**Background**
A machinery rental firm hires out small grapple loaders to farms and woodland owners. It needs a hydraulic timber grapple to hang under the crane's rotator. Its customers are often untrained: they push logs with one jaw, hold the lever over at full pressure and forget the grease gun. We expect to build 200 a year.

**Goals**
- Grip area in the 0.08 m² class.
- Opening of at least 600 mm between the tips, yet able to hold a single 50 mm pole.
- Carry 500 kg, gripped on the ground and then hoisted. Still tighten on 300 kg that already hangs.
- If one jaw meets the log alone, it turns with at least 750 N·m about its pivot, anywhere in its travel.
- Close fully within 2 s.
- Pins and bearings can be renewed in the hire yard with hand tools and a press, without welding.
- Every pivot takes grease from an ordinary gun, at fittings protected from knocks.

**Constraints**
- Mass: 30 kg at most.
- Width along the log: 240 mm at most over everything, to reach between stakes.
- Depth: 620 mm at most from the top of the rotator connection to the lowest point, in any jaw position.
- Rotator: 40 mm shaft with a cross hole for a 25 mm pin.
- Oil: 10 l/min at 175 bar through two hoses, G1/4 ports to ISO 1179. The crane's valve closes both lines when the lever is released.
- Outdoors all year, −25 to 60 °C, in mud, bark and rain.

We are a forestry-attachment maker with machining, plate cutting, forming, welding and painting. Regular suppliers cover castings, forgings, heat treatment, plating, mouldings, bearings and hydraulic parts.

The designer's answer:

## What hire use does to the jaws

Three cases size the structure:

- Both jaws grip and share the drive.
- One jaw meets a log alone and takes the whole drive. Hire customers will do this daily, so it is a normal load.
- The piston reaches either end at full pressure.

The 500 kg load is 4.9 kN, small beside the drive force. It matters because it tries to wedge the jaws open.

## Crossing jaws, one lying cylinder

| Choice | Taken | Alternative | Why it loses |
|---|---|---|---|
| Jaws | Cross, one inside the other | Tips butt | They stop round a hole about 315 × 270 mm; a 50 mm pole falls through |
| Drive | One cylinder lying between the jaws | One standing above the pivots | 273 mm eye to eye + 411 mm of jaw + 39 mm of socket = 723 mm, over 620 |
| Sharing | Two links tie the jaws together | A cylinder for each jaw | On shared oil the freer jaw runs ahead |
| Bore | 50 mm | 40 mm | Wide jaw alone, shut: 22.0 kN × 29.3 mm = 644 N·m, under 750 |
| | | 63 mm | 120 mm of stroke takes 2.2 s, over 2 |

The cylinder's base shares pin A with the wide jaw. Its rod pushes pin C, in the ears of the narrow jaw, which turns on pin B. From C, two links pull stub pins D in the wide jaw. Extending the rod closes both jaws, so gripping uses the full piston area.

## Force through the linkage

- Push: 1,963 mm² × 17.5 MPa = 34.4 kN.
- Over 120 mm of stroke the jaws turn 105° and 119°. The mean torque when both grip is 34.4 kN × 0.12 m ÷ 3.9 rad = 1,060 N·m each.
- The torque varies: 730 N·m open, 1,280 at mid-stroke, 540 shut.
- A jaw alone is weakest when shut. The narrow jaw's lever is then 34.4 mm (1,180 N·m) and the wide jaw's effective lever 29.3 mm (1,000 N·m).

Near shut, with the wide jaw alone, the links act 25.4 mm from A: 1,006 N·m ÷ 25.4 mm ÷ 2 = 20 kN each. The links are 8 mm thick. They are notched underneath, because a straight edge would pass about 18 mm from B's axis, where the frame tube has a 20 mm radius. At the notch's end towards C, the worst place, 23.7 mm of depth remains. Pull plus offset bending gives 105 + 304 = about 410 MPa, which calls for wear steel rather than S355. As this load comes daily, fatigue at the notch's cut edge must still be worked out.

## Nesting the widths

The frame is 90 mm wide round a 60 mm barrel. The links run outside it, then the narrow jaw at 178 mm over its plates, then the wide jaw at 200. The narrow jaw passes inside with 5 mm a side. Pin heads and keepers bring the total to 216 mm.

The stub pins must be overhung, since the frame passes between them when the jaws shut. The link pulls 29 mm from the middle of a 6 mm jaw plate, which would crush such a short seat. A 10 mm doubler inside each plate lengthens the seat to 16 mm and carries the moment across to pin A.

## Pivots a hire yard can renew

All pivot pins are 25 mm and run in bronze bushes. The hardest bent is pin C when the narrow jaw works alone: 17.2 kN × 46.5 mm ÷ 1,527 mm³ = 524 MPa. That needs heat-treated 42CrMo4, and its fatigue life has yet to be calculated.

A flat on each through pin's head lies against a welded stop, so the pin turns with its jaw and wears only in the bushes. A screwed keeper holds the far end. Stub pins are pressed in. Flanged bushes on the frame take the jaws' side thrust. Nine grease nipples each stand in a steel ring that rises 2.5 mm above them.

## Pieces and how they are made

At 200 a year, flat outlines and round pieces suit laser and lathe without dedicated tooling.

| Pieces | Material | Process |
|---|---|---|
| Frame side 6, top 8, belly 6, nose 5 mm | S355 | Laser; belly bent, nose rolled |
| Socket, frame bosses and tube, link bosses, eyes | S355 | Turned, cross holes milled |
| Jaw plates, braces and tips 6, links 8, doublers 10 mm | Wear steel 450 HB | Laser; preheated for welding |
| Through pins, stub pins | 42CrMo4 | Turned, hardened, ground |
| Rotator pin | 42CrMo4 | Turned, zinc plated |
| Pin stops | S355 | Laser |
| Keepers, nipple guards | S355 | Turned |
| Barrel, cap, ports | S355 | Turned; barrel from honed tube |
| Rod | 20MnV6, entered as S355 | Chromed bar, ends turned |
| Piston, gland | C45 | Turned |

Welding pulls the parts, so bush seats are bored afterwards. The frame's bosses and tube locate by spigots with 0.3 mm of play. Jaw plates and doublers are reamed together.

Bought parts are bushes, nipples, seals, guide rings, washers, circlips, screws and the piston's lock nut.

## Cylinder and hoses

Under pressure the barrel is thinnest at the gland's seat, where 4 mm of wall sees 17.5 × 52 ÷ (2 × 4) = 114 MPa of hoop stress. At the relief behind the gland's thread 2.45 mm of wall remains: 34.4 kN ÷ 443 mm² = 78 MPa direct, and about 230 MPa with bending, an estimate still to be tested.

The 25 mm rod, taken alone over the full 393 mm, buckles at about 257 kN.

Two short hoses follow the barrel, which swings only 8°. The base port closes the jaws and the rod port opens them. There are no cables.

## Assembly and service

1. Weld the frame, jaws, links and cylinder parts; finish the seats, paint, press in the bushes.
2. Build the cylinder and slide it into the frame.
3. Press the stub pins into the wide jaw; fit the links from inside between washers, behind circlips.
4. Bring up the wide jaw, push in the long pin and fit its keeper.
5. Fit the narrow jaw with two short pins, then their keepers.
6. Grease, and hang the grapple on the rotator pin.

Service runs the same way backwards. The gland unscrews with a pin spanner for new seals.

## Check against the brief

- **0.08 m² class: missed.** When the tips cross, the space under the frame is about π/4 × 0.315 × 0.27 = 0.07 m². The jaws must enclose 54 mm more height, since π/4 × 0.315 × 0.324 = 0.08 m², and the depth then comes to about 557 + 54 = 611 mm, only 9 mm under the limit. Longer jaws grip less hard at the tips and weigh more, so torque and mass must be worked out again.
- **Opening 600 mm:** met, about 670.
- **50 mm pole:** met as drawn; shut, the edges cross 29 mm under the frame. The deeper jaws must keep this gap under 50 mm.
- **500 kg hoisted:** to be tested. It asks an estimated 1,310 N·m a jaw, above the 1,280 available at mid-stroke, so trapped oil rises to about 180 bar there, and possibly further in other positions. The peak over the whole travel has to be calculated first, and cylinder, hoses and check valve rated for it.
- **Tightening on 300 kg:** to be tested. It asks about 790 N·m a jaw, available in mid-travel but not at either end. Unless the load proves to ask less there, the linkage needs longer levers at both ends; a bore large enough to make up for it when shut, about 61 mm, would close too slowly.
- **750 N·m on one jaw:** to be tested near shut. The wide jaw has 1,000 there before friction, and the heavily loaded bushes could take a quarter of it or more. If that leaves under 750, the links must pull further from A.
- **Closing in 2 s:** met, 120 mm ÷ 85 mm/s = 1.4 s.
- **Mass 30 kg:** 26 kg estimated as drawn; to be weighed. The deeper jaws, rings and check valve must fit in the 4 kg left.
- **Width 240 mm:** met, 216.
- **Depth 620 mm:** to be checked on the deeper jaws' outline, about 611; as drawn, 557 with the wide jaw's tip at its lowest.
- **Yard service and greasing:** renewal met for all pins and bushes; greasing to be tested. The frame's inner bushes at A get their grease only along the pin, past the outer ones; a trial must show that enough arrives, or the pin needs a grease groove. Worn tip plates need welding.
- **Rotator and ports:** met, 40.5 mm bore, 25 mm cross hole, two G1/4 ports.
- **−25 to 60 °C, mud, bark and rain:** to be tested, also with greasing neglected. The rod has a wiper, but the pivots have no seals; if they wear too fast, they need them.
- **200 a year:** met by the processes chosen.

The weld round the frame bosses has the least margin: an estimated 320 MPa in S355 when one jaw works alone. Inspect it first. That is too close to the steel's 355 MPa yield for a daily load: each side plate needs a reinforcing ring round its boss, sized by a fatigue calculation. Above the boss only 3 mm of side plate remains, so the plate's edge must be raised there to carry the ring.

Grip also depends on the crane's valve and hoses, so a burst closing hose releases the load. A pilot-operated check valve must sit directly on the base port, opened by pressure in the rod port's line; its room in the frame has to be worked out. The model that follows still lacks this valve, the rings and the deeper jaws, and it can't be released without all three.

design.py (build123d, millimetres) builds the pieces and their assembly, and ends with product, the parts list, where each made piece names the folder of its shop programs. Its other words: bodies: what moves as one, the first standing still; joins: how the copies of a body hold; joints: a tree, each at 0 in the pose drawn; stops: copies that meet at the end of a range; loops: pins that close a linkage; order: each copy with the way it comes from, and how far; show: about six seconds of the product at work; stands: false if it is held, hung or bolted down; mounted: what a wall, door or bench holds; part_of: the larger machine; carries: the load of its use; yearly: how many are made in a year; spec: the ratings, loads, sizes and flows of such a product; drives: what moves each axis; tools: tool points with their payload; tolerances: datums, sizes and fits that matter, by piece. Part 1 of 2:

FILE: design.py
"""Hydraulic timber grapple, 0.08 m2 class: one cylinder, two bypassing jaws, two synchronising links."""
import math

from build123d import *


# ---- Linkage, jaws open. Places are (x, z) from pivot A; y runs along the log.
ORIGIN = (-152, 356)  # pivot A, from the rotator's axis and the floor
A = (0, 0)  # wide jaw and cylinder base in the frame
B = (324, -30)  # narrow jaw in the frame
EAR = (-52, 58)  # from B to C
C = (B[0] + EAR[0], B[1] + EAR[1])  # rod eye and links in the narrow jaw
D = (-49, -47)  # links in the wide jaw
STROKE = 120
PRESSURE = 175  # bar
FLOW = 10  # litres a minute
PAYLOAD = 500
JAW_TORQUE = 750


def bearing(start, end):
    return math.degrees(math.atan2(end[1] - start[1], end[0] - start[0]))


def polar(radius, angle, centre=(0, 0)):
    return centre[0] + radius * math.cos(math.radians(angle)), centre[1] + radius * math.sin(math.radians(angle))


SHUT_LENGTH, TILT = math.dist(A, C), bearing(A, C)  # the cylinder, from eye to eye
LINK_LENGTH, LINK_TILT = math.dist(D, C), bearing(D, C)
CRANK, PIVOTS = math.dist(A, D), math.dist(A, B)

# ---- Plates, and widths over them
PLATE = 6
HEAVY_PLATE = 8
FRAME_W = 90
NARROW_W = 178
WIDE_W = 200
FRAME_IN, NARROW_IN, WIDE_IN = (width - 2 * PLATE for width in (FRAME_W, NARROW_W, WIDE_W))
FIT_UP = 0.3  # play of a spigot in a cut hole, before welding
FLOAT = 0.5  # end float at each thrust face
EDGE = 0.5  # broken edges
LEAD = 1  # lead-in chamfers

# ---- Pivots
PIN_HOLE = 25  # H7
PIN_D = PIN_HOLE - 0.04  # f7
HEAD_D, HEAD_T, HEAD_FLAT = 35, 5, 14
RELIEF_R, RELIEF_D = 0.5, 23.9  # for the grinding wheel
PIN_PLAY = 0.5  # the keeper seats on the pin's end and leaves the jaw unstrained
KEEPER_T = 10  # a disc as wide as the head, on the pin's far end
SCREW_D, SCREW_PITCH, SCREW_L, SCREW_HEAD_D, SCREW_KEY, SCREW_SOCKET = 10, 1.5, 25, 22.4, 6, 4.4  # ISO 10642 M10 x 25
SCREW_HOLE, SCREW_SINK = 11, 0.2  # its clearance hole, and its head below the keeper's face
PIN_TAP_L, PIN_DRILL_L, PIN_MOUTH = 18, 23, 11.5  # the tapped hole, whose 60 degree mouth takes the lathe's centre
STOP_W, STOP_H, STOP_T, STOP_GAP = 26, 13, 5, 0.3
STUB_HEAD_D = 40
STUB_SEAT_D = PIN_HOLE + 0.04  # s6: the hardened stub pin is pressed into the jaw, and out again when worn
DOUBLER_T, DOUBLER_HUB_R, DOUBLER_STUB_R = 10, 21, 25  # inside each wide jaw plate, from pin A to the stub pin
DOUBLER_IN = WIDE_IN - 2 * DOUBLER_T
SHIM_D, SHIM_T = 35, 1  # DIN 988, on the stub pin at each side of the link
CLIP_T, CLIP_GROOVE, CLIP_SLOT = 1.2, 23.9, 1.3  # DIN 471 25 x 1.2
CLIP_LUG, CLIP_BACK, CLIP_GAP, CLIP_LUG_W, CLIP_HOLE = 4.4, 3, 4.2, 4, 2
BUSH_D, BUSH_L, BUSH_HOLE = 28, 25, 4  # ISO 3547 in an H7 seat
BUSH_TIGHT = 0.06  # as sold, over its seat
BUSH_SINK = 1  # below the mouth of its seat
BUSH_FLANGE_D, BUSH_FLANGE_T, FLANGED_BUSH_L = 35, 1.5, 21.5  # ISO 3547, where the jaws bear sideways on the frame
FLANGED_SEAT_L = FLANGED_BUSH_L - BUSH_FLANGE_T
BOSS_D = 45
SPIGOT_D = 40  # where bosses and tube pass the side plates
BASE_EYE_L = 66
ROD_EYE_L = 106
BOSS_IN = BASE_EYE_L / 2 + 2 * FLOAT  # y of the frame boss's inner end
BOSS_OUT = DOUBLER_IN / 2 - FLOAT - BUSH_FLANGE_T
BOSS_L = BOSS_OUT - BOSS_IN
BOSS_SPIGOT = FRAME_W / 2 - BOSS_IN
BOSS_NIPPLE_Y = BOSS_OUT - FLANGED_SEAT_L / 2  # over the outer bush; boss and nipple are set back for the doubler's hub
TUBE_OUT = NARROW_IN / 2 - FLOAT - BUSH_FLANGE_T  # the frame tube runs on to the narrow jaw's plates, and bears pin B beside them
LINK_BOSS_L = (NARROW_IN - ROD_EYE_L) / 2 - 2 * FLOAT
LINK_Y = (NARROW_IN + ROD_EYE_L) / 4
STUB_SEAT_L = PLATE + DOUBLER_T
STUB_CLIP = (WIDE_W - ROD_EYE_L) / 2 + SHIM_T  # from the head to the circlip's groove
STUB_L = STUB_CLIP + 4
SCOOP_R, SCOOP_DEPTH = 45, 6  # in the frame tube: the rod passes here when the jaws are shut

# ---- Grease points: DIN 71412 A nipples, R1/8, each in a guard of DN20 pipe
NIPPLE_D, NIPPLE_PITCH, NIPPLE_DEEP, NIPPLE_AF, NIPPLE_HEX = 9.728, 0.907, 5.5, 11, 3
NIPPLE_HEAD = [(3, 0), (2.45, 1.4), (2.45, 2.8), (3.25, 3.8), (3.25, 4.9), (1.6, 7.5)]
NIPPLE_SEAT, NIPPLE_SPOT = 21, 16  # the spot face: from the tube's axis, across
GUARD_D, GUARD_WALL, GUARD_TOP = 26.9, 3.2, 34
BOSS_NIPPLE, TUBE_NIPPLE = 90, 0  # degrees above +x
BASE_EYE_NIPPLE, ROD_EYE_NIPPLE = 94, 90  # degrees from the cylinder's axis
LINK_NIPPLE_C, LINK_NIPPLE_D = 48, 90  # degrees from the link's axis

# ---- Frame. Outlines are corners (x, z, corner radius)
NOSE_CENTRE, NOSE_R, NOSE_T, NOSE_FROM, NOSE_TO = (12, -3), 40, 5, 143, 215  # a rolled shield behind the base eye
PEAK_Z, PEAK_FROM, PEAK_TO = 103, 104, 201
ARM_R = 28  # round B
KEEL_Z, KEEL_FROM, KEEL_TO = -78, 109, 246  # from its end the edge rises to B
SIDE_OUTLINE = [(*polar(NOSE_R, NOSE_FROM, NOSE_CENTRE), 0), (*polar(NOSE_R, NOSE_TO, NOSE_CENTRE), 0), (KEEL_FROM, KEEL_Z, 20), (KEEL_TO, KEEL_Z, 20),
                (*polar(ARM_R, -76, B), 0), (*polar(ARM_R, 90, B), 0), (240, B[1] + ARM_R, 15), (PEAK_TO, PEAK_Z, 0), (PEAK_FROM, PEAK_Z, 0), (92, 53, 25)]
SIDE_ARCS = {0: -NOSE_R, 4: -ARM_R}
TOP_Z = 106  # the top plate's upper face
TOP_L = PEAK_TO - PEAK_FROM
BELLY_RECESS = 3  # above the side plates' edge, for the weld
BELLY_BEND = -bearing(SIDE_OUTLINE[1], SIDE_OUTLINE[2])
BELLY_R, BELLY_FLAT, BELLY_SLOPE = 8, 130, 70
SOCKET_X = -ORIGIN[0]
SOCKET_D, SOCKET_H = 65, 39
SOCKET_BORE = 40.5  # for a rotator's 40 mm shaft
SOCKET_WELD = 6  # leg of the fillet that holds the socket; it lies under the top plate, away from the circlips
SOCKET_SPIGOT_D, SOCKET_SPIGOT_L = 52, HEAVY_PLATE + SOCKET_WELD + 2
SOCKET_PIN_Z = 19
ROTATOR_PIN_D, ROTATOR_PIN_L = PIN_HOLE - 0.1, 78
ROTATOR_CLIP = SOCKET_D / 2 + FLOAT  # from the pin's middle to each groove

# ---- Jaws, each from its own pivot. The stub pins are overhung: the doublers pass their moment to pin A, which ties the two sides together
HUB_R = 25
WIDE_OUTLINE = [(*polar(HUB_R, -42), 0), (*polar(HUB_R, 114), 0), (-76, -6, 40), (-249, -302, 5), (-233, -301, 5), (-58, -77, 0), (-37, -78, 22)]
WIDE_ARCS = {0: -HUB_R, 2: -204, 4: 172}
CRADLE = (-165, -105)  # where the load lies in the shut jaws, on the wide one's gripping edge
EAR_R = 24
NARROW_OUTLINE = [(*polar(EAR_R, 57, EAR), 0), (*polar(EAR_R, 216, EAR), 0), (-13, -29, 20), (125, -293, 4), (137, -303, 4), (65, 23, 0), (32, 34, 40)]
NARROW_ARCS = {0: -EAR_R, 2: 183, 4: -224}
BRACE_W = 50
WIDE_BRACE_AT, WIDE_BRACE_TURN = (-124, -52), 225  # its upper edge, and the way it runs
NARROW_BRACE_AT, NARROW_BRACE_TURN = (71, -33), -50
TIP_CORNER, TIP_SWEEP = 30, 60  # radii at the leading edge and in the throat
TIP_MIDDLE, TIP_DEEP = 66, 94  # from the leading edge to the throat, and along the jaw plates
TIP_HORN = 38  # width over which the throat sweeps back
WIDE_TIP_AT, WIDE_TIP_TURN = (-235, -332), 106  # its leading edge, and the way it runs
NARROW_TIP_AT, NARROW_TIP_TURN = (119, -326), 62

# ---- Link, from D toward C: a 35 mm bar with a relief for the boss at A and a notch for the tube at B
LINK_FORK_D = [(56, 5, 40), (17, 24, 3), (17, 0, 0), (-10, -15, 0), (-10, -30, 3), (5, -30, 15), (22, -24, 15)]  # the ends widen round their bosses
LINK_FORK_C = [(286, -10, 3), (300, -12, 20), (LINK_LENGTH - 5, -28, 2)]
LINK_OUTLINE = [*LINK_FORK_D, (229, -13, 0), (233, -2, 6), (280, 0, 14), *LINK_FORK_C, (LINK_LENGTH - 5, 26, 0), (86, 14, 0)]

# ---- Cylinder 50/25. Stations run along it from pivot A, with the rod in. Bore, piston, grooves, seals
BORE, BARREL_D = 50, 60  # cylinder tube, honed to H8
ROD_SIZE = 25
ROD_D = ROD_SIZE - 0.03  # hard chromed bar, f7
CAP_FROM, BARREL_FROM, BARREL_TO = 15, 42, 232
CAP_SPIGOT_L, CAP_PLAY = 6, 0.1
CAP_RECESS_D, CAP_RECESS_FROM = 38, 28  # room for the piston nut
WELD_BEVEL, WELD_ROOT_D = 2.5, 52  # each side of the V between cap and barrel: the weld goes right through the wall, into the cap's spigot
PORT_D, PORT_PITCH, PORT_DRILL = 13.157, 1.337, 11.8  # G1/4, ISO 1179: 12.5 of full thread, for a stud 12 long
BASE_PORT_AT, BASE_PORT_D, BASE_PORT_TOP = 28, 20, 46
BASE_RELIEF_D, BASE_RELIEF_DEEP = 13.5, 6  # in the cap, so that the tap runs right through the port
BASE_WAY_D, BASE_WAY_TO = 8, 13  # the drilling under it, and how near it comes to the axis
ROD_PORT_AT, ROD_PORT_D, ROD_PORT_TOP, ROD_PORT_LEAN = 209, 27, 58, 15
ROD_PORT_FLAT, ROD_PORT_CHAMFER, ROD_PORT_MOUTH = 9, 3, 46
ROD_PORT_TAP_L, ROD_PORT_DEEP = 16, 18.5  # the full thread with the tap's lead, and the drilled hole
ROD_WAY_D, ROD_WAY_BACK = 5, 6.5  # the drilling under it lies behind the fitting's stud, and inboard of the gland's O-ring
THREAD_D, THREAD_PITCH = 16, 1.5  # M16 x 1.5 on the rod
NUT_AF, NUT_HEX, NUT_H, NUT_COLLAR_D = 24, 10.5, 16, 23  # DIN 985; at 100 N m it clamps the piston on the rod's shoulder with 35 kN
PISTON_FROM, PISTON_L, PISTON_D = BARREL_FROM + CAP_SPIGOT_L, 28, 49.4
PISTON_SEAT_L, PISTON_HOLE = 12, 17  # over the rod's full diameter, and round its stud
PISTON_SEAL_BORE, PISTON_SEAL_W, PISTON_SEAL_FREE_D = 38, 12, 51.8
GUIDE_WALL, GUIDE_W, PISTON_LAND = 2.5, 4, 2
PISTON_ORING_BORE, PISTON_ORING_CORD, PISTON_ORING_AT, PISTON_ORING_GROOVE_D, PISTON_ORING_GROOVE_W = 24.6, 2, 23, 28.2, 2.65
GROOVE_PLAY, GUIDE_PLAY = 0.15, 0.06  # of rings along their grooves, and across bore and rod
GLAND_FROM = PISTON_FROM + PISTON_L + STROKE  # the piston stops on it
FLANGE_T = 8
GLAND_L = BARREL_TO + FLANGE_T - GLAND_FROM
GLAND_BORE, GLAND_PLAY = 25.3, 0.08
GLAND_NOSE_D, GLAND_NOSE_L = 42, 10
GLAND_THREAD_D, GLAND_THREAD_FROM, GLAND_NECK_D, NECK_L = 55, 23, 52.6, 3  # M55 x 1.5, and its relief
GLAND_ORING_BORE, GLAND_ORING_CORD, GLAND_GROOVE_D, GLAND_GROOVE_FROM, GLAND_GROOVE_W = 46, 3, 47.2, 12.5, 5.4
BACKUP_T = 1.3
BARREL_THREAD_L, BARREL_MINOR_D = 11.5, 53.6
BARREL_RELIEF_D, BARREL_RELIEF_R, BARREL_RELIEF_FLANK = 55.1, 0.8, 30  # a shallow trough with round corners, which runs on into the O-ring's lead-in
COUNTERBORE_D, COUNTERBORE_FROM, COUNTERBORE_TO = 52, 199.5, 215  # the gland's seat, true to the bore: wider than the free piston seal, which passes the oil way unsqueezed
SEAL_CONE, ORING_CONE = 15, 20  # degrees: the lead-ins of bore and rod, and of the counterbore
ROD_GUIDE_FROM = 14
ROD_SEAL_D, ROD_SEAL_H, ROD_SEAL_FROM, ROD_SEAL_GROOVE = 33, 5, 26, 6
WIPER_D, WIPER_H, WIPER_LIP, WIPER_TIGHT = 35, 5, 3, 0.2
SPANNER_HOLES, SPANNER_CIRCLE, SPANNER_D, SPANNER_DEEP = 4, 49, 4, 5
ROD_FROM = PISTON_FROM - NUT_H - 2.5
ROD_STUD_L = PISTON_FROM + PISTON_L - PISTON_SEAT_L - ROD_FROM
ROD_THREAD_L = 24  # it runs out inside the piston
ROD_SEAT = 18.5  # from the eye's axis to the spot face that takes the rod
ROD_L = SHUT_LENGTH - ROD_SEAT - ROD_FROM
SEAL_LEAD = 2.5  # the rod's bevel, over which the seals go on
ROD_BARE_L = 8  # the chrome is turned off for the weld at the eye

BOTTOM = (Align.CENTER, Align.CENTER, Align.MIN)


# ---- Sketches that several pieces share
def outline(corners, arcs=()):
    """A face through corners (x, y, corner radius); arcs gives the radius of the side that starts at a corner."""
    with BuildSketch() as sketch:
        with BuildLine():
            for k, (start, end) in enumerate(zip(corners, corners[1:] + corners[:1])):
                if k in arcs:
                    RadiusArc(start[:2], end[:2], arcs[k])
                else:
                    Line(start[:2], end[:2])
        make_face()
        for x, y, radius in corners:
            if radius:
                fillet(sketch.vertices().sort_by_distance((x, y, 0))[0], radius)
    return sketch.sketch


def section(points):
    """Half the section of a round piece through points (diameter, z), to be revolved about Z."""
    with BuildSketch(Plane.XZ) as sketch:
        with BuildLine():
            Polyline(*[(d / 2, z) for d, z in points], close=True)
        make_face()
    return sketch.sketch


def groove(skin, floor, start, width):
    return [(skin, start), (floor, start), (floor, start + width), (skin, start + width)]


def land(d, start, end, first=EDGE, last=EDGE):
    """A stretch of one diameter with a chamfer at each end; negative chamfers open a bore."""
    opening = [(d - 2 * first, start), (d, start + abs(first))] if first else [(d, start)]
    closing = [(d, end - abs(last)), (d - 2 * last, end)] if last else [(d, end)]
    return opening + closing


def cone_length(wide, narrow, angle):
    return (wide - narrow) / 2 / math.tan(math.radians(angle))


def relief(floor, shoulder, radius):
    """A round-bottomed groove beside a pin's shoulder."""
    with BuildSketch(Plane.XZ) as sketch:
        with Locations((floor / 2, shoulder + radius)):
            SlotOverall(4 * radius, 2 * radius, align=(Align.MIN, Align.CENTER))
    return sketch.sketch


def bush_seat(start, end):
    return land(BUSH_D, start, end, -LEAD, -LEAD)[::-1]


def grease_point(z):
    """Spot face and tapped hole for a nipple, on a tube's +X side."""
    with BuildPart(mode=Mode.PRIVATE) as cutter:
        with Locations(Plane.YZ.offset(NIPPLE_SEAT).shift_origin((NIPPLE_SEAT, 0, z))):
            Cylinder(NIPPLE_SPOT / 2, BOSS_D / 2, align=BOTTOM)
            Cylinder(NIPPLE_D / 2, 2 * NIPPLE_SEAT)
    return cutter.part


# ---- Frame
def make_side_plate():
    with BuildPart() as plate:
        extrude(outline(SIDE_OUTLINE, SIDE_ARCS), PLATE, dir=(0, 0, 1))
        with Locations(A, B):
            Hole((SPIGOT_D + FIT_UP) / 2)
    return plate.part


def make_top_plate():
    with BuildPart() as plate:
        with BuildSketch():
            Rectangle(TOP_L, FRAME_IN)
            Circle((SOCKET_SPIGOT_D + FIT_UP) / 2, mode=Mode.SUBTRACT)
        extrude(amount=HEAVY_PLATE)
    return plate.part


def make_belly_plate():
    """The flat leg runs along +X from the start of the bend, its underside on z = 0."""
    centre = (0, BELLY_R + PLATE)
    with BuildPart() as plate:
        with BuildSketch(Plane.XZ):
            with BuildLine():
                inner = CenterArc(centre, BELLY_R, 270, -BELLY_BEND)
                outer = CenterArc(centre, BELLY_R + PLATE, 270, -BELLY_BEND)
                Polyline(outer @ 0, (BELLY_FLAT, 0), (BELLY_FLAT, PLATE), inner @ 0)
                Polyline(outer @ 1, outer @ 1 + (outer % 1) * BELLY_SLOPE, inner @ 1 + (inner % 1) * BELLY_SLOPE, inner @ 1)
            make_face()
        extrude(amount=FRAME_IN / 2, both=True)
    return plate.part


def make_nose_plate():
    """Rolled round the Z axis, from +X on."""
    with BuildPart() as plate:
        with BuildSketch(Plane.XZ):
            with Locations((NOSE_R + NOSE_T / 2, 0)):
                Rectangle(NOSE_T, FRAME_W)
        revolve(axis=Axis.Z, revolution_arc=NOSE_TO - NOSE_FROM)
    return plate.part


SOCKET_OUTSIDE = land(SOCKET_SPIGOT_D, -SOCKET_SPIGOT_L, 0, LEAD, 0) + land(SOCKET_D, 0, SOCKET_H, 0, EDGE)
SOCKET_INSIDE = land(SOCKET_BORE, -SOCKET_SPIGOT_L, SOCKET_H, -EDGE, -LEAD)[::-1]


def make_socket():
    with BuildPart() as socket:
        revolve(section(SOCKET_OUTSIDE + SOCKET_INSIDE), Axis.Z)
        with Locations((0, 0, SOCKET_PIN_Z)):
            Cylinder(PIN_HOLE / 2, 2 * SOCKET_D, rotation=(0, 90, 0), mode=Mode.SUBTRACT)
    return socket.part


ROTATOR_PIN_OUTSIDE = land(ROTATOR_PIN_D, -ROTATOR_PIN_L / 2, ROTATOR_PIN_L / 2, LEAD, LEAD)
ROTATOR_GROOVES = (-ROTATOR_CLIP - CLIP_SLOT, ROTATOR_CLIP)


def make_rotator_pin():
    with BuildPart() as pin:
        revolve(section([(0, -ROTATOR_PIN_L / 2), *ROTATOR_PIN_OUTSIDE, (0, ROTATOR_PIN_L / 2)]), Axis.Z)
        for start in ROTATOR_GROOVES:
            revolve(section(groove(PIN_HOLE, CLIP_GROOVE, start, CLIP_SLOT)), Axis.Z, mode=Mode.SUBTRACT)
    return pin.part


FRAME_BOSS_OUTSIDE = land(SPIGOT_D, 0, BOSS_SPIGOT, LEAD, 0) + land(BOSS_D, BOSS_SPIGOT, BOSS_L, 0, EDGE)


def make_frame_boss():
    with BuildPart() as boss:
        revolve(section(FRAME_BOSS_OUTSIDE + bush_seat(0, BOSS_L)), Axis.Z)
        add(grease_point(BOSS_NIPPLE_Y - BOSS_IN), mode=Mode.SUBTRACT)
    return boss.part


FRAME_TUBE_OUTSIDE = land(SPIGOT_D, -TUBE_OUT, -FRAME_IN / 2, LEAD, 0) + land(BOSS_D, -FRAME_IN / 2, FRAME_IN / 2, 0, 0) + land(SPIGOT_D, FRAME_IN / 2, TUBE_OUT, 0, LEAD)


def make_frame_tube():
    with BuildPart() as tube:
        revolve(section(FRAME_TUBE_OUTSIDE + bush_seat(-TUBE_OUT, TUBE_OUT)), Axis.Z)
        with Locations((0, BOSS_D / 2 - SCOOP_DEPTH + SCOOP_R, 0)):
            Cylinder(SCOOP_R, BOSS_D, rotation=(0, 90, 0), mode=Mode.SUBTRACT)
        add(grease_point(0), mode=Mode.SUBTRACT)
    return tube.part


def make_nipple_guard():
    """Stands along Z on a tube that runs along X through the origin."""
    with BuildPart() as guard:
        revolve(section(land(GUARD_D, 0, GUARD_TOP, 0, EDGE) + land(GUARD_D - 2 * GUARD_WALL, 0, GUARD_TOP, 0, 0)[::-1]), Axis.Z)
        Cylinder(BOSS_D / 2, BOSS_D, rotation=(0, 90, 0), mode=Mode.SUBTRACT)
    return guard.part


# ---- Jaws
def jaw_plate(face, thickness, holes):
    """A plate with reamed pin holes, led in from both sides."""
    with BuildPart() as plate:
        extrude(face, thickness, dir=(0, 0, 1))
        with Locations(*holes):
            Hole(PIN_HOLE / 2)
        chamfer([edge for side in plate.faces().filter_by(Plane.XY) for hole in side.inner_wires() for edge in hole.edges()], EDGE)
    return plate.part


def make_wide_jaw_plate():
    return jaw_plate(outline(WIDE_OUTLINE, WIDE_ARCS), PLATE, (A, D))


def make_narrow_jaw_plate():
    return jaw_plate(outline(NARROW_OUTLINE, NARROW_ARCS), PLATE, ((0, 0), EAR))


DOUBLER_HOLES = ((0, 0), (CRANK, 0))


def make_jaw_doubler():
    """From pin A at the origin along +X to the stub pin."""
    hub, stub = DOUBLER_HOLES
    flank = 90 + math.degrees(math.asin((DOUBLER_STUB_R - DOUBLER_HUB_R) / CRANK))
    with BuildSketch() as flat:
        with BuildLine():
            small = CenterArc(hub, DOUBLER_HUB_R, flank, 360 - 2 * flank)
            large = CenterArc(stub, DOUBLER_STUB_R, -flank, 2 * flank)
            Line(small @ 1, large @ 0)
            Line(large @ 1, small @ 0)
        make_face()
    return jaw_plate(flat.sketch, DOUBLER_T, DOUBLER_HOLES)


def brace(span):
    with BuildPart() as plate:
        with BuildSketch():
            Rectangle(BRACE_W, span, align=(Align.MIN, Align.CENTER))
        extrude(amount=PLATE)
    return plate.part


def make_wide_jaw_brace():
    return brace(WIDE_IN)


def make_narrow_jaw_brace():
    return brace(NARROW_IN)


def tip_plate(span):
    """The leading edge lies on the Y axis; the throat sweeps back to both jaw plates."""
    half = [(0, span / 2, TIP_CORNER), (TIP_DEEP, span / 2, 0), (TIP_DEEP, span / 2 - PLATE / 2, 0), (TIP_MIDDLE, span / 2 - TIP_HORN, TIP_SWEEP)]
    with BuildPart() as plate:
        extrude(outline(half + [(x, -y, radius) for x, y, radius in half[::-1]]), PLATE, dir=(0, 0, 1))
    return plate.part


def make_wide_jaw_tip():
    return tip_plate(WIDE_IN)


def make_narrow_jaw_tip():
    return tip_plate(NARROW_IN)


def make_pin_stop():
    """Lies against the flat of a pin's head; the origin is on the pin's axis."""
    foot = HEAD_FLAT + STOP_GAP
    with BuildPart() as stop:
        extrude(outline([(foot, -STOP_W / 2, EDGE), (foot + STOP_H, 0, LEAD), (foot, STOP_W / 2, EDGE)]), STOP_T, dir=(0, 0, 1))
    return stop.part


STUB_OUTSIDE = land(STUB_HEAD_D, -HEAD_T, 0, EDGE, 0) + land(STUB_SEAT_D, 0, STUB_SEAT_L, 0, 0) + land(PIN_D, STUB_SEAT_L, STUB_L, 0, LEAD)


def make_stub_pin():
    with BuildPart() as pin:
        revolve(section([(0, -HEAD_T), *STUB_OUTSIDE, (0, STUB_L)]), Axis.Z)
        revolve(relief(RELIEF_D, 0, RELIEF_R), Axis.Z, mode=Mode.SUBTRACT)
        revolve(section(groove(PIN_HOLE, CLIP_GROOVE, STUB_CLIP, CLIP_SLOT)), Axis.Z, mode=Mode.SUBTRACT)
    return pin.part


def pin_outside(width):
    return land(HEAD_D, -HEAD_T, 0, EDGE, 0) + land(PIN_D, 0, width + PIN_PLAY, 0, LEAD)


def pivot_pin(width):
    """The head bears on z = 0, its flat faces +X."""
    end = width + PIN_PLAY
    with BuildPart() as pin:
        revolve(section([(0, -HEAD_T), *pin_outside(width), (0, end)]), Axis.Z)
        revolve(relief(RELIEF_D, 0, RELIEF_R), Axis.Z, mode=Mode.SUBTRACT)
        with Locations((0, 0, end)):
            CounterSinkHole(SCREW_D / 2, PIN_MOUTH / 2, PIN_TAP_L, 60)
            Hole((SCREW_D - SCREW_PITCH) / 2, PIN_DRILL_L)
        with Locations((HEAD_FLAT, 0, 0)):
            Box(HEAD_D, HEAD_D, HEAD_T, align=(Align.MIN, Align.CENTER, Align.MAX), mode=Mode.SUBTRACT)
    return pin.part


def make_long_pin():
    return pivot_pin(WIDE_W)


def make_short_pin():
    return pivot_pin(NARROW_W)


KEEPER_MOUTH = SCREW_HEAD_D + 2 * SCREW_SINK


def make_pin_keeper():
    with BuildPart() as keeper:
        revolve(section([(0, 0), *land(HEAD_D, 0, KEEPER_T, EDGE, LEAD), (0, KEEPER_T)]), Axis.Z)
        with Locations((0, 0, KEEPER_T)):
            CounterSinkHole(SCREW_HOLE / 2, KEEPER_MOUTH / 2, counter_sink_angle=90)
    return keeper.part


# ---- Links
def make_link_plate():
    with BuildPart() as plate:
        extrude(outline(LINK_OUTLINE), HEAVY_PLATE, dir=(0, 0, 1))
        with Locations((0, 0), (LINK_LENGTH, 0)):
            Hole((BOSS_D + FIT_UP) / 2)  # saddles for the bosses
    return plate.part


def eye_outside(length):
    return land(BOSS_D, -length / 2, length / 2)


def eye(length):
    with BuildPart() as tube:
        revolve(section(eye_outside(length) + bush_seat(-length / 2, length / 2)), Axis.Z)
        add(grease_point(0), mode=Mode.SUBTRACT)
    return tube.part


def make_link_boss():
    return eye(LINK_BOSS_L)


# ---- Cylinder. Its round pieces lie along Z, with the ports toward +Y
def make_base_eye():
    return eye(BASE_EYE_L)


def make_rod_eye():
    with BuildPart() as tube:
        add(eye(ROD_EYE_L))
        with Locations(Plane.ZX.offset(ROD_SEAT)):
            Cylinder(ROD_SIZE / 2, BOSS_D, align=BOTTOM, mode=Mode.SUBTRACT)
    return tube.part


CAP_OUTSIDE = [*land(BARREL_D, CAP_FROM, BARREL_FROM - WELD_BEVEL, LEAD, 0), (WELD_ROOT_D, BARREL_FROM), *land(BORE - CAP_PLAY, BARREL_FROM, PISTON_FROM, 0, LEAD)]
CAP_INSIDE = land(CAP_RECESS_D, CAP_RECESS_FROM, PISTON_FROM, 0, -EDGE)[::-1]


def make_base_cap():
    """The origin is on the base eye's axis."""
    with BuildPart() as cap:
        revolve(section([(0, CAP_FROM), *CAP_OUTSIDE, *CAP_INSIDE, (0, CAP_RECESS_FROM)]), Axis.Z)
        Cylinder(BOSS_D / 2, 2 * BARREL_D, rotation=(0, 90, 0), mode=Mode.SUBTRACT)
        with Locations(Plane.ZX.offset(BASE_WAY_TO).shift_origin((0, BASE_WAY_TO, BASE_PORT_AT))):
            Cylinder(BASE_WAY_D / 2, BARREL_D, align=BOTTOM, mode=Mode.SUBTRACT)
            with Locations((0, 0, BARREL_D / 2 - BASE_RELIEF_DEEP - BASE_WAY_TO)):
                Cylinder(BASE_RELIEF_D / 2, BARREL_D, align=BOTTOM, mode=Mode.SUBTRACT)
    return cap.part


BARREL_L = BARREL_TO - BARREL_FROM
BARREL_OUTSIDE = [(WELD_ROOT_D, 0), *land(BARREL_D, WELD_BEVEL, BARREL_L, 0, EDGE)]
BARREL_RELIEF, BARREL_LEAD, BARREL_SEAT = BARREL_L - BARREL_THREAD_L, COUNTERBORE_TO - BARREL_FROM, COUNTERBORE_FROM - BARREL_FROM
BARREL_MOUTH = [(BARREL_MINOR_D, BARREL_LEAD + cone_length(BARREL_MINOR_D, COUNTERBORE_D, ORING_CONE)), (COUNTERBORE_D, BARREL_LEAD),
                (COUNTERBORE_D, BARREL_SEAT), (BORE, BARREL_SEAT - cone_length(COUNTERBORE_D, BORE, SEAL_CONE))]
BARREL_TROUGH = [(BORE, BARREL_RELIEF + cone_length(BARREL_RELIEF_D, BORE, BARREL_RELIEF_FLANK)), (BARREL_RELIEF_D, BARREL_RELIEF),
                 (BARREL_RELIEF_D, BARREL_LEAD + cone_length(BARREL_RELIEF_D, COUNTERBORE_D, ORING_CONE)), (BORE, BARREL_LEAD - cone_length(COUNTERBORE_D, BORE, ORING_CONE))]
BARREL_INSIDE = [(GLAND_THREAD_D, BARREL_L), (GLAND_THREAD_D, BARREL_RELIEF), *BARREL_MOUTH, (BORE, EDGE), (BORE + 2 * EDGE, 0)]
BARREL_WAY = ROD_PORT_AT - ROD_WAY_BACK - BARREL_FROM


def make_barrel():
    with BuildPart() as barrel:
        revolve(section(BARREL_OUTSIDE + BARREL_INSIDE), Axis.Z)
        with BuildSketch(Plane.XZ):
            add(outline([(d / 2, z, BARREL_RELIEF_R if d == BARREL_RELIEF_D else 0) for d, z in BARREL_TROUGH]))
        revolve(axis=Axis.Z, mode=Mode.SUBTRACT)
        with Locations(Plane.ZX.shift_origin((0, 0, BARREL_WAY))):
            Cylinder(ROD_WAY_D / 2, BARREL_D, align=BOTTOM, mode=Mode.SUBTRACT)
    return barrel.part


def make_base_port():
    """Stands along Z on the cap, which runs along X through the origin."""
    with BuildPart() as port:
        Cylinder(BASE_PORT_D / 2, BASE_PORT_TOP, align=BOTTOM)
        chamfer(port.edges().sort_by(Axis.Z)[-1], EDGE)
        with Locations((0, 0, BASE_PORT_TOP)):
            Hole(PORT_D / 2)
        Cylinder(BARREL_D / 2, BARREL_D, rotation=(0, 90, 0), mode=Mode.SUBTRACT)
    return port.part


def make_rod_port():
    """Stands along Z on the barrel, which runs along X through the origin; its mouth faces +X."""
    mouth = Plane.YZ.offset(ROD_PORT_FLAT).shift_origin((ROD_PORT_FLAT, 0, ROD_PORT_MOUTH))
    with BuildPart() as port:
        Cylinder(ROD_PORT_D / 2, ROD_PORT_TOP, align=BOTTOM)
        chamfer(port.edges().sort_by(Axis.Z)[-1], ROD_PORT_CHAMFER)
        split(bisect_by=mouth, keep=Keep.BOTTOM)
        Cylinder(BARREL_D / 2, BARREL_D, rotation=(0, 90, 0), mode=Mode.SUBTRACT)
        with Locations(mouth):
            CounterBoreHole(PORT_DRILL / 2, PORT_D / 2, ROD_PORT_TAP_L, ROD_PORT_DEEP)
        with Locations((-ROD_WAY_BACK, 0, 0)):
            Cylinder(ROD_WAY_D / 2, ROD_PORT_MOUTH, align=BOTTOM, mode=Mode.SUBTRACT)
    return port.part


ROD_SHOULDER_D = ROD_D - 2 * SEAL_LEAD * math.tan(math.radians(SEAL_CONE))
ROD_STUD = [*land(THREAD_D, 0, ROD_STUD_L, LEAD, 0), (ROD_SHOULDER_D, ROD_STUD_L), (ROD_D, ROD_STUD_L + SEAL_LEAD)]
ROD_WELD_END = [(ROD_D, ROD_L - ROD_BARE_L - LEAD), *land(ROD_SIZE - FIT_UP, ROD_L - ROD_BARE_L, ROD_L, 0, EDGE)]


def make_rod():
    with BuildPart() as rod:
        revolve(section([(0, 0), *ROD_STUD, *ROD_WELD_END, (0, ROD_L)]), Axis.Z)
    return rod.part


PISTON_OUTSIDE = land(PISTON_D, 0, PISTON_L)
PISTON_INSIDE = land(ROD_SIZE, PISTON_L - PISTON_SEAT_L, PISTON_L, 0, -LEAD)[::-1] + land(PISTON_HOLE, 0, PISTON_L - PISTON_SEAT_L, 0, 0)[::-1]
PISTON_GUIDES = (PISTON_LAND, PISTON_L - PISTON_LAND - GUIDE_W)
PISTON_SEAL_FROM = (PISTON_L - PISTON_SEAL_W) / 2
PISTON_GROOVES = [(BORE - 2 * GUIDE_WALL, start, GUIDE_W) for start in PISTON_GUIDES] + [(PISTON_SEAL_BORE, PISTON_SEAL_FROM, PISTON_SEAL_W)]
PISTON_ORING_GROOVE = (PISTON_ORING_GROOVE_D, PISTON_ORING_AT - PISTON_ORING_GROOVE_W / 2, PISTON_ORING_GROOVE_W)


def make_piston():
    with BuildPart() as piston:
        revolve(section(PISTON_OUTSIDE + PISTON_INSIDE), Axis.Z)
        for sizes in PISTON_GROOVES:
            revolve(section(groove(BORE, *sizes)), Axis.Z, mode=Mode.SUBTRACT)
        revolve(section(groove(PISTON_HOLE, *PISTON_ORING_GROOVE)), Axis.Z, mode=Mode.SUBTRACT)
    return piston.part


GLAND_SEAT = GLAND_L - FLANGE_T
GLAND_OUTSIDE = (land(GLAND_NOSE_D, 0, GLAND_NOSE_L, EDGE, 0) + land(COUNTERBORE_D - GLAND_PLAY, GLAND_NOSE_L, GLAND_THREAD_FROM, EDGE, 0)
                 + land(GLAND_THREAD_D, GLAND_THREAD_FROM, GLAND_SEAT, LEAD, 0) + land(BARREL_D, GLAND_SEAT, GLAND_L))
GLAND_INSIDE = land(WIPER_D, GLAND_L - WIPER_H, GLAND_L, 0, -EDGE)[::-1] + land(GLAND_BORE, 0, GLAND_L - WIPER_H, -EDGE, 0)[::-1]
GLAND_GROOVES = [(GLAND_GROOVE_D, GLAND_GROOVE_FROM, GLAND_GROOVE_W), (GLAND_NECK_D, GLAND_SEAT - NECK_L, NECK_L)]
GLAND_BORE_GROOVES = [(ROD_SIZE + 2 * GUIDE_WALL, ROD_GUIDE_FROM, GUIDE_W), (ROD_SEAL_D, ROD_SEAL_FROM, ROD_SEAL_GROOVE)]


def make_gland():
    with BuildPart() as gland:
        revolve(section(GLAND_OUTSIDE + GLAND_INSIDE), Axis.Z)
        for sizes in GLAND_GROOVES:
            revolve(section(groove(GLAND_THREAD_D + 1, *sizes)), Axis.Z, mode=Mode.SUBTRACT)
        for sizes in GLAND_BORE_GROOVES:
            revolve(section(groove(ROD_SIZE, *sizes)), Axis.Z, mode=Mode.SUBTRACT)
        with Locations((0, 0, GLAND_L)), PolarLocations(SPANNER_CIRCLE / 2, SPANNER_HOLES):
            Hole(SPANNER_D / 2, SPANNER_DEEP)
    return gland.part


# ---- Bought parts
def ring(bore, outside, height):
    with BuildPart() as part:
        with BuildSketch():
            Circle(outside / 2)
            Circle(bore / 2, mode=Mode.SUBTRACT)
        extrude(amount=height)
    return part.part


def o_ring(bore, cord):
    with BuildPart() as part:
        Torus((bore + cord) / 2, cord / 2)
    return part.part


def make_bush():
    """Its middle is the origin; the grease hole faces +X, and the joint is pressed shut."""
    with BuildPart() as bush:
        revolve(section(land(BUSH_D + BUSH_TIGHT, -BUSH_L / 2, BUSH_L / 2) + land(PIN_HOLE, -BUSH_L / 2, BUSH_L / 2, -0.3, -0.3)[::-1]), Axis.Z)
        with Locations(Plane.YZ):
            Cylinder(BUSH_HOLE / 2, BUSH_D, align=BOTTOM, mode=Mode.SUBTRACT)
    return bush.part


def make_flanged_bush():
    """Its flange stands on z = 0; the grease hole faces +X."""
    outside = land(BUSH_D + BUSH_TIGHT, -FLANGED_SEAT_L, 0, EDGE, 0) + land(BUSH_FLANGE_D, 0, BUSH_FLANGE_T, 0, 0)
    with BuildPart() as bush:
        revolve(section(outside + land(PIN_HOLE, -FLANGED_SEAT_L, BUSH_FLANGE_T, -0.3, -LEAD)[::-1]), Axis.Z)
        with Locations(Plane.YZ.shift_origin((0, 0, -FLANGED_SEAT_L / 2))):
            Cylinder(BUSH_HOLE / 2, BUSH_D, align=BOTTOM, mode=Mode.SUBTRACT)
    return bush.part


def make_grease_nipple():
    with BuildPart() as nipple:
        Cylinder(NIPPLE_D / 2, NIPPLE_DEEP, align=(Align.CENTER, Align.CENTER, Align.MAX))
        chamfer(nipple.edges().group_by(Axis.Z)[0], 0.6)
        with BuildSketch():
            RegularPolygon(NIPPLE_AF / 2, 6, major_radius=False, rotation=30)
        extrude(amount=NIPPLE_HEX)
        revolve(section([(0, NIPPLE_HEX), *[(2 * r, NIPPLE_HEX + z) for r, z in NIPPLE_HEAD], (0, NIPPLE_HEX + NIPPLE_HEAD[-1][1])]), Axis.Z)
        with Locations((0, 0, -NIPPLE_DEEP)):
            Cylinder(1.25, NIPPLE_DEEP + NIPPLE_HEX, align=BOTTOM, mode=Mode.SUBTRACT)
    return nipple.part


def make_keeper_screw():
    with BuildPart() as screw:
        revolve(section([(0, -SCREW_L), *land(SCREW_D, -SCREW_L, (SCREW_D - SCREW_HEAD_D) / 2, LEAD, 0), (SCREW_HEAD_D, 0), (0, 0)]), Axis.Z)
        with BuildSketch():
            RegularPolygon(SCREW_KEY / 2, 6, major_radius=False)
        extrude(amount=-SCREW_SOCKET, mode=Mode.SUBTRACT)
    return screw.part


def make_nut():
    """It bears on z = 0; its collar holds the nylon ring."""
    corners = NUT_AF / math.cos(math.radians(30))
    bevel = (corners - NUT_AF) / 2 * math.tan(math.radians(30))
    blank = [(NUT_AF - EDGE, 0), (corners + EDGE, bevel + EDGE), (corners + EDGE, NUT_HEX - bevel - EDGE), *land(NUT_COLLAR_D, NUT_HEX, NUT_H, 0, LEAD)]
    with BuildPart() as nut:
        with BuildSketch():
            RegularPolygon(NUT_AF / 2, 6, major_radius=False)
        extrude(amount=NUT_H)
        revolve(section([(THREAD_D, 0), *blank, (THREAD_D, NUT_H)]), Axis.Z, mode=Mode.INTERSECT)
    return nut.part


def make_circlip():
    inner = CLIP_GROOVE / 2
    across = (CLIP_GAP + CLIP_LUG_W) / 2
    down = math.sqrt((inner + CLIP_LUG - CLIP_HOLE) ** 2 - across**2)
    with BuildPart() as clip:
        with BuildSketch() as flat:
            with Locations((0, 0.2 * CLIP_BACK)):
                Circle(inner + 0.8 * CLIP_BACK)  # off centre: the ring thins toward its lugs
            with Locations((-across, -0.6 * inner), (across, -0.6 * inner)):
                Rectangle(CLIP_LUG_W, inner + CLIP_LUG, align=(Align.CENTER, Align.MAX))
            Circle(inner + CLIP_LUG, mode=Mode.INTERSECT)
            Circle(inner, mode=Mode.SUBTRACT)
            Rectangle(CLIP_GAP, inner + 2 * CLIP_LUG, align=(Align.CENTER, Align.MAX), mode=Mode.SUBTRACT)
            fillet(flat.vertices(), 0.15 * CLIP_BACK)
            with Locations((-across, -down), (across, -down)):
                Circle(CLIP_HOLE / 2, mode=Mode.SUBTRACT)
        extrude(amount=CLIP_T)
    return clip.part


def make_rod_seal():
    """A U-cup: heel on z = 0, lips toward +Z, where they stand 0.5 into rod and groove."""
    wall = ROD_SEAL_D - ROD_SIZE
    shape = [(0.5, 0.55), (0.25, 1), (0.03, 1), (-0.125, 0.82), (0.05, 0.4), (0.02, 0.06), (0.07, 0), (0.93, 0), (0.98, 0.06), (0.95, 0.4), (1.125, 0.82), (0.97, 1), (0.75, 1)]
    with BuildPart() as seal:
        revolve(section([(ROD_SIZE + across * wall, up * ROD_SEAL_H) for across, up in shape]), Axis.Z)
    return seal.part


def make_wiper():
    with BuildPart() as wiper:
        revolve(section([(ROD_SIZE + 2, 0), (WIPER_D + WIPER_TIGHT, 0), (WIPER_D + WIPER_TIGHT, WIPER_H), (ROD_SIZE + 5, WIPER_H), (ROD_SIZE + 1.5, WIPER_H + WIPER_LIP),
                         (ROD_D - 0.2, WIPER_H + WIPER_LIP), (ROD_SIZE + 2, WIPER_H - 1)]), Axis.Z)
    return wiper.part


def make_piston_seal():
    """Double acting: two shoulders and a crown that presses on the bore."""
    width = PISTON_SEAL_W - GROOVE_PLAY
    crown = [(PISTON_D, 0), (PISTON_D, 0.25 * width), (PISTON_SEAL_FREE_D, 0.4 * width), (PISTON_SEAL_FREE_D, 0.6 * width), (PISTON_D, 0.75 * width), (PISTON_D, width)]
    with BuildPart() as seal:
        revolve(section([(PISTON_SEAL_BORE + 4, 0), *crown, (PISTON_SEAL_BORE + 4, width), (PISTON_SEAL_BORE, 0.75 * width), (PISTON_SEAL_BORE, 0.25 * width)]), Axis.Z)
    return seal.part


def split_ring(bore, outside, height):
    with BuildPart() as part:
        add(ring(bore, outside, height))
        Box(outside, 1, 3 * height, align=(Align.MIN, Align.CENTER, Align.CENTER), mode=Mode.SUBTRACT)
    return part.part


# ---- Places
def world(point, y=0):
    return [ORIGIN[0] + point[0], y, ORIGIN[1] + point[1]]


def along(angle):
    x, z = polar(1, angle)
    return [x, 0, z]


def at(point, y=0, turn=0, way=-1):
    """On a pivot's axis: the piece's Z runs along way * y, and its X points turn degrees above +x."""
    return Location(Plane(world(point, y), x_dir=along(turn), z_dir=(0, way, 0)))


def across(point, turn, way=1):
    """A plate that spans a jaw: its X runs along turn, its thickness to the left of that (way = -1: to the right)."""
    return Location(Plane(world(point), x_dir=along(turn), z_dir=along(turn + 90 * way)))


def station(s, lean=0):
    """On the cylinder's axis; lean turns the ports toward +y."""
    return at(A, 0, TILT) * Rot(0, 90, 0) * Pos(0, 0, s) * Rot(0, 0, -lean)


def from_b(point):
    return B[0] + point[0], B[1] + point[1]


SIDES = (-1, 1)
UPRIGHT = Rot(0, 90, 0)  # Z onto a tube's +X side
ON_BARREL = Location(Plane((0, 0, 0), x_dir=(0, 0, 1), z_dir=(0, 1, 0)))
LINK_BOSSES = [at(point, side * LINK_Y, LINK_TILT + turn) for side in SIDES for point, turn in ((C, LINK_NIPPLE_C), (D, LINK_NIPPLE_D))]
BASE_EYE, ROD_EYE, FRAME_TUBE = at(A, 0, TILT + BASE_EYE_NIPPLE), at(C, 0, TILT + ROD_EYE_NIPPLE), at(B, 0, TUBE_NIPPLE)
GREASE_POINTS = [*[at(A, side * BOSS_NIPPLE_Y, BOSS_NIPPLE) for side in SIDES], FRAME_TUBE, BASE_EYE, ROD_EYE, *LINK_BOSSES]
BUSH_END = BUSH_SINK + BUSH_L / 2
BUSHES = [*[at(A, side * (BOSS_IN + BUSH_END), BOSS_NIPPLE) for side in SIDES],
          *[tube * Pos(0, 0, -side * (length / 2 - BUSH_END)) for tube, length in ((BASE_EYE, BASE_EYE_L), (ROD_EYE, ROD_EYE_L)) for side in SIDES], *LINK_BOSSES]
FLANGED_BUSHES = [at(point, side * y, turn, side) for point, y, turn in ((A, BOSS_OUT, BOSS_NIPPLE), (B, TUBE_OUT, TUBE_NIPPLE)) for side in SIDES]
PINS = [(A, WIDE_W, bearing(A, D)), (B, NARROW_W, bearing(B, C)), (C, NARROW_W, bearing(C, B))]  # where, how long, which way the flat faces
SOCKET = Location(world((SOCKET_X, TOP_Z)))
ROTATOR_PIN = SOCKET * Pos(0, 0, SOCKET_PIN_Z) * Location(Plane.YZ)
BELLY_FROM = KEEL_FROM + (BELLY_RECESS + BELLY_R + PLATE) * math.tan(math.radians(BELLY_BEND / 2))

if __name__ == "__main__":
    side_plate, frame_boss, guard, nipple, bush = make_side_plate(), make_frame_boss(), make_nipple_guard(), make_grease_nipple(), make_bush()
    wide_plate, narrow_plate, link_plate, link_boss = make_wide_jaw_plate(), make_narrow_jaw_plate(), make_link_plate(), make_link_boss()
    stop, doubler, stub_pin, short_pin, flanged_bush = make_pin_stop(), make_jaw_doubler(), make_stub_pin(), make_short_pin(), make_flanged_bush()
    keeper, screw, shim, circlip = make_pin_keeper(), make_keeper_screw(), ring(PIN_HOLE, SHIM_D, SHIM_T), make_circlip()
    piston_guide = split_ring(BORE - 2 * GUIDE_WALL, BORE - GUIDE_PLAY, GUIDE_W - GROOVE_PLAY)
    assembly = Compound(children=[
        *[at(A, side * (FRAME_W - PLATE) / 2 + PLATE / 2) * side_plate for side in SIDES],  # Side plate
        SOCKET * Pos(0, 0, -HEAVY_PLATE) * make_top_plate(),  # Top plate-1
        Location(world((BELLY_FROM, KEEL_Z + BELLY_RECESS))) * make_belly_plate(),  # Belly plate-1
        at(NOSE_CENTRE, 0, NOSE_FROM) * make_nose_plate(),  # Nose plate-1
        SOCKET * make_socket(),  # Rotator socket-1
        ROTATOR_PIN * make_rotator_pin(),  # Rotator pin-1
        *[at(A, side * BOSS_IN, BOSS_NIPPLE, side) * frame_boss for side in SIDES],  # Frame boss
        FRAME_TUBE * make_frame_tube(),  # Frame tube-1
        *[at(A, side * (WIDE_W - PLATE) / 2 + PLATE / 2) * wide_plate for side in SIDES],  # Wide jaw plate
        across(WIDE_BRACE_AT, WIDE_BRACE_TURN, -1) * make_wide_jaw_brace(),  # Wide jaw brace-1
        across(WIDE_TIP_AT, WIDE_TIP_TURN) * make_wide_jaw_tip(),  # Wide jaw tip-1
        *[at(D, side * WIDE_W / 2, 0, -side) * stub_pin for side in SIDES],  # Stub pin
        *[at(A, side * WIDE_IN / 2, bearing(A, D), -side) * doubler for side in SIDES],  # Jaw doubler
        *[at(B, side * (NARROW_W - PLATE) / 2 + PLATE / 2) * narrow_plate for side in SIDES],  # Narrow jaw plate
        across(from_b(NARROW_BRACE_AT), NARROW_BRACE_TURN, -1) * make_narrow_jaw_brace(),  # Narrow jaw brace-1
        across(from_b(NARROW_TIP_AT), NARROW_TIP_TURN) * make_narrow_jaw_tip(),  # Narrow jaw tip-1
        *[at(point, -width / 2, turn) * stop for point, width, turn in PINS],  # Pin stop
        *[at(point, -width / 2, turn, 1) * make_long_pin() for point, width, turn in PINS[:1]],  # Long pin
        *[at(point, -width / 2, turn, 1) * short_pin for point, width, turn in PINS[1:]],  # Short pin
        *[at(point, width / 2 + PIN_PLAY, 0, 1) * keeper for point, width, turn in PINS],  # Pin keeper
        *[at(point, width / 2 + PIN_PLAY + KEEPER_T - SCREW_SINK, 0, 1) * screw for point, width, turn in PINS],  # Thread-locked screw
        *[at(D, side * LINK_Y + HEAVY_PLATE / 2, LINK_TILT) * link_plate for side in SIDES],  # Link plate
        *[place * link_boss for place in LINK_BOSSES],  # Link boss
        BASE_EYE * make_base_eye(),  # Base eye-1
        station(0) * make_base_cap(),  # Base cap-1
        station(BARREL_FROM, ROD_PORT_LEAN) * make_barrel(),  # Cylinder barrel-1
        station(BASE_PORT_AT) * ON_BARREL * make_base_port(),  # Base port-1
        station(ROD_PORT_AT, ROD_PORT_LEAN) * ON_BARREL * make_rod_port(),  # Rod port-1
        station(GLAND_FROM) * make_gland(),  # Gland-1
        station(GLAND_FROM + GLAND_GROOVE_FROM + (GLAND_GROOVE_W - BACKUP_T) / 2) * o_ring(GLAND_ORING_BORE, GLAND_ORING_CORD),  # Gland O-ring-1
        station(GLAND_FROM + GLAND_GROOVE_FROM + GLAND_GROOVE_W - BACKUP_T) * split_ring(GLAND_GROOVE_D, COUNTERBORE_D, BACKUP_T),  # Backup ring-1
        station(GLAND_FROM + ROD_GUIDE_FROM) * split_ring(ROD_D + GUIDE_PLAY, ROD_SIZE + 2 * GUIDE_WALL, GUIDE_W - GROOVE_PLAY),  # Rod guide ring-1
        station(GLAND_FROM + ROD_SEAL_FROM + ROD_SEAL_GROOVE) * Rot(180, 0, 0) * make_rod_seal(),  # Rod seal-1
        station(GLAND_FROM + GLAND_L - WIPER_H) * make_wiper(),  # Wiper-1
        station(ROD_FROM) * make_rod(),  # Piston rod-1
        ROD_EYE * make_rod_eye(),  # Rod eye-1
        station(PISTON_FROM) * make_piston(),  # Piston-1
        station(PISTON_FROM) * Rot(180, 0, 0) * make_nut(),  # Piston nut-1
        station(PISTON_FROM + PISTON_SEAL_FROM) * make_piston_seal(),  # Piston seal-1
        *[station(PISTON_FROM + start) * piston_guide for start in PISTON_GUIDES],  # Piston guide ring
        station(PISTON_FROM + PISTON_ORING_AT) * o_ring(PISTON_ORING_BORE, PISTON_ORING_CORD),  # Piston O-ring-1

        *[place * UPRIGHT * guard for place in GREASE_POINTS],  # Nipple guard
        *[place * UPRIGHT * Pos(0, 0, NIPPLE_SEAT) * nipple for place in GREASE_POINTS],  # Grease nipple
        *[place * bush for place in BUSHES],  # Bush
        *[place * flanged_bush for place in FLANGED_BUSHES],  # Flanged bush
        *[at(D, side * y, 0, side) * shim for side in SIDES for y in (DOUBLER_IN / 2 - SHIM_T, WIDE_W / 2 - STUB_CLIP)],  # Thrust washer
        *[at(D, side * (WIDE_W / 2 - STUB_CLIP), 0, -side) * circlip for side in SIDES],  # Circlip
        *[ROTATOR_PIN * Pos(0, 0, start + (CLIP_SLOT - CLIP_T) / 2) * circlip for start in ROTATOR_GROOVES],  # Circlip
    ])


# ---- What the linkage gives
def linkage(stroke):
    """Places of C and D with the rod out by stroke."""
    length, lever = SHUT_LENGTH + stroke, math.hypot(*EAR)
    tilt = bearing(A, B) + math.degrees(math.acos((length**2 + PIVOTS**2 - lever**2) / (2 * length * PIVOTS)))
    lag = math.degrees(math.acos((length**2 + CRANK**2 - LINK_LENGTH**2) / (2 * length * CRANK)))
    return polar(length, tilt), polar(CRANK, tilt - lag)


C_SHUT, D_SHUT = linkage(STROKE)
NARROW_SWING = bearing(B, C) - bearing(B, C_SHUT)
WIDE_SWING = bearing(A, D_SHUT) - bearing(A, D)
BARREL_SWING = (bearing(A, C_SHUT) - TILT, bearing(A, B) + math.degrees(math.asin(math.hypot(*EAR) / PIVOTS)) - TILT)
LINK_SWING = NARROW_SWING + bearing(D_SHUT, C_SHUT) - LINK_TILT
PISTON_AREA = math.pi * BORE**2 / 4
PUSH = PISTON_AREA * PRESSURE / 10  # N
ROD_SPEED = FLOW * 1e6 / 60 / PISTON_AREA  # mm/s

S355, WEAR_PLATE, PIN_STEEL, C45 = "structural steel S355", "wear steel 450 HB", "alloy steel 42CrMo4", "steel C45"
GREY = "#74747e paint"
GENERAL, IN_LINE, COAXIAL = "ISO 2768-mK", 0.03, 0.08
OUT, IN = along(TILT), along(TILT + 180)
NEAR, FAR, UP, DOWN = [0, -1, 0], [0, 1, 0], [0, 0, 1], [0, 0, -1]


def span(low, high):
    """A range in whole tenths of a degree."""
    return [math.floor(10 * low) / 10, math.ceil(10 * high) / 10]


def made(name, material=S355, finish=GREY, **more):
    return {name: {"folder": name.lower().replace(" ", "_"), "material": material, "finish": finish, **more}}


def bought(name, what, material, finish, grams, **more):
    return {name: {"bought": what, "material": material, "finish": finish, "grams": grams, **more}}


def thread(male, d, start, end, pitch=THREAD_PITCH):
    return [{"male": male, "d": d, "pitch": pitch, "from": [0, 0, start], "to": [0, 0, end]}]


def copies(name, *numbers):
    return [f"{name}-{number}" for number in numbers]


def put(names, way=None, travel=60):
    return {"put": [names] if isinstance(names, str) else names, **({"from": way, "travel": travel} if way else {})}


def stretched(name):
    # A seal or split ring that is worked into its groove; those that lie in a bore are folded, not opened
    return {"put": [name], "in_place": "opened"}


# Each greased tube: its guard and nipple (one number), the way they point, and its bushes with the side that each goes in from
TUBES = {"Frame boss-1": (1, BOSS_NIPPLE, {"Flanged bush-1": NEAR, "Bush-1": FAR}), "Frame boss-2": (2, BOSS_NIPPLE, {"Bush-2": NEAR, "Flanged bush-2": FAR}),
         "Frame tube-1": (3, TUBE_NIPPLE, {"Flanged bush-3": NEAR, "Flanged bush-4": FAR}),
         "Base eye-1": (4, TILT + BASE_EYE_NIPPLE, {"Bush-3": NEAR, "Bush-4": FAR}), "Rod eye-1": (5, TILT + ROD_EYE_NIPPLE, {"Bush-5": NEAR, "Bush-6": FAR}),
         "Link boss-1": (6, LINK_TILT + LINK_NIPPLE_C, {"Bush-7": NEAR}), "Link boss-2": (7, LINK_TILT + LINK_NIPPLE_D, {"Bush-8": NEAR}),
         "Link boss-3": (8, LINK_TILT + LINK_NIPPLE_C, {"Bush-9": FAR}), "Link boss-4": (9, LINK_TILT + LINK_NIPPLE_D, {"Bush-10": FAR})}


def greased(*tubes):
    """The tubes with all that they carry."""
    return [name for tube in tubes for number, _, bushes in [TUBES[tube]] for name in (tube, f"Nipple guard-{number}", f"Grease nipple-{number}", *bushes)]


def guards(*tubes):
    return [put(f"Nipple guard-{TUBES[tube][0]}", along(TUBES[tube][1]), 30) for tube in tubes]


def fitted(*tubes):
    """After welding, boring and painting: bushes in, then the nipple."""
    steps = []
    for number, turn, bushes in map(TUBES.get, tubes):
        steps += [put(bush, way, 32) for bush, way in bushes.items()] + [put(f"Grease nipple-{number}", along(turn), 30)]
    return steps


def link_steps(number):
    bosses = copies("Link boss", 2 * number - 1, 2 * number)
    return [put(f"Link plate-{number}"), put(bosses[0], along(LINK_TILT)), put(bosses[1], FAR), *guards(*bosses), *fitted(*bosses)]


def stub_steps(number, link, inward):
    """The stub pin is pressed into the painted jaw; the link goes on from inside, between its washers."""
    outer, inner = copies("Thrust washer", 2 * number - 1, 2 * number)
    return [put(f"Stub pin-{number}", [0, -inward[1], 0]), put(outer, inward, 40), {"put": [f"@{link}"], "path": [[0, 40 * inward[1], 0], [0, 0, -120]]},
            put(inner, inward, 10), put(f"Circlip-{number}", inward, 10)]


def welds(piece, *others):
    return [[piece, other, "weld"] for other in others]


SIDE_PLATES, WIDE_PLATES, NARROW_PLATES = (copies(name, 1, 2) for name in ("Side plate", "Wide jaw plate", "Narrow jaw plate"))
FRAME_TUBES = ("Frame boss-1", "Frame boss-2", "Frame tube-1")
GLAND_SEALS = ["Rod guide ring-1", "Rod seal-1", "Gland O-ring-1", "Backup ring-1"]
PISTON_SEALS = ["Piston O-ring-1", "Piston seal-1", *copies("Piston guide ring", 1, 2)]
# From just inside each port's mouth to the room that it fills: behind the piston, and round the rod
OIL_WAYS = [(station(BASE_PORT_AT) * Pos(0, BASE_PORT_TOP - 3, 0), station(CAP_RECESS_FROM + 8) * Pos(0, -(CAP_RECESS_D + NUT_COLLAR_D) / 4, 0)),
            (station(ROD_PORT_AT + ROD_PORT_FLAT - 3, ROD_PORT_LEAN) * Pos(0, ROD_PORT_MOUTH, 0), station(GLAND_FROM - STROKE / 2) * Pos(0, (BORE + ROD_SIZE) / 4, 0))]

product = {
    "name": "Hydraulic timber grapple",
    "yearly": 200,
    "part_of": "forestry crane with rotator",
    "stands": False,
    "mounted": ["Rotator socket-1"],
    "pieces": {
        **made("Side plate"), **made("Top plate"), **made("Belly plate"), **made("Nose plate"), **made("Rotator socket"), **made("Frame boss"), **made("Frame tube"),
        **made("Wide jaw plate", WEAR_PLATE), **made("Wide jaw brace", WEAR_PLATE), **made("Wide jaw tip", WEAR_PLATE), **made("Jaw doubler", WEAR_PLATE),
        **made("Narrow jaw plate", WEAR_PLATE), **made("Narrow jaw brace", WEAR_PLATE), **made("Narrow jaw tip", WEAR_PLATE),
        **made("Pin stop"), **made("Stub pin", PIN_STEEL), **made("Pin keeper", finish="zinc steel"),
        **made("Long pin", PIN_STEEL, "zinc steel"), **made("Short pin", PIN_STEEL, "zinc steel"), **made("Rotator pin", PIN_STEEL, "zinc steel"),
        **made("Link plate", WEAR_PLATE), **made("Link boss"), **made("Nipple guard", finish="black paint"),
        **made("Base eye"), **made("Base cap"), **made("Base port"), **made("Rod port"), **made("Rod eye"),
        **made("Cylinder barrel", threads=thread(False, GLAND_THREAD_D, BARREL_RELIEF, BARREL_L)),
        **made("Gland", C45, "zinc steel", threads=thread(True, GLAND_THREAD_D, GLAND_THREAD_FROM, GLAND_SEAT - NECK_L)),
        **made("Piston rod", finish="chrome", threads=thread(True, THREAD_D, 0, ROD_THREAD_L)),
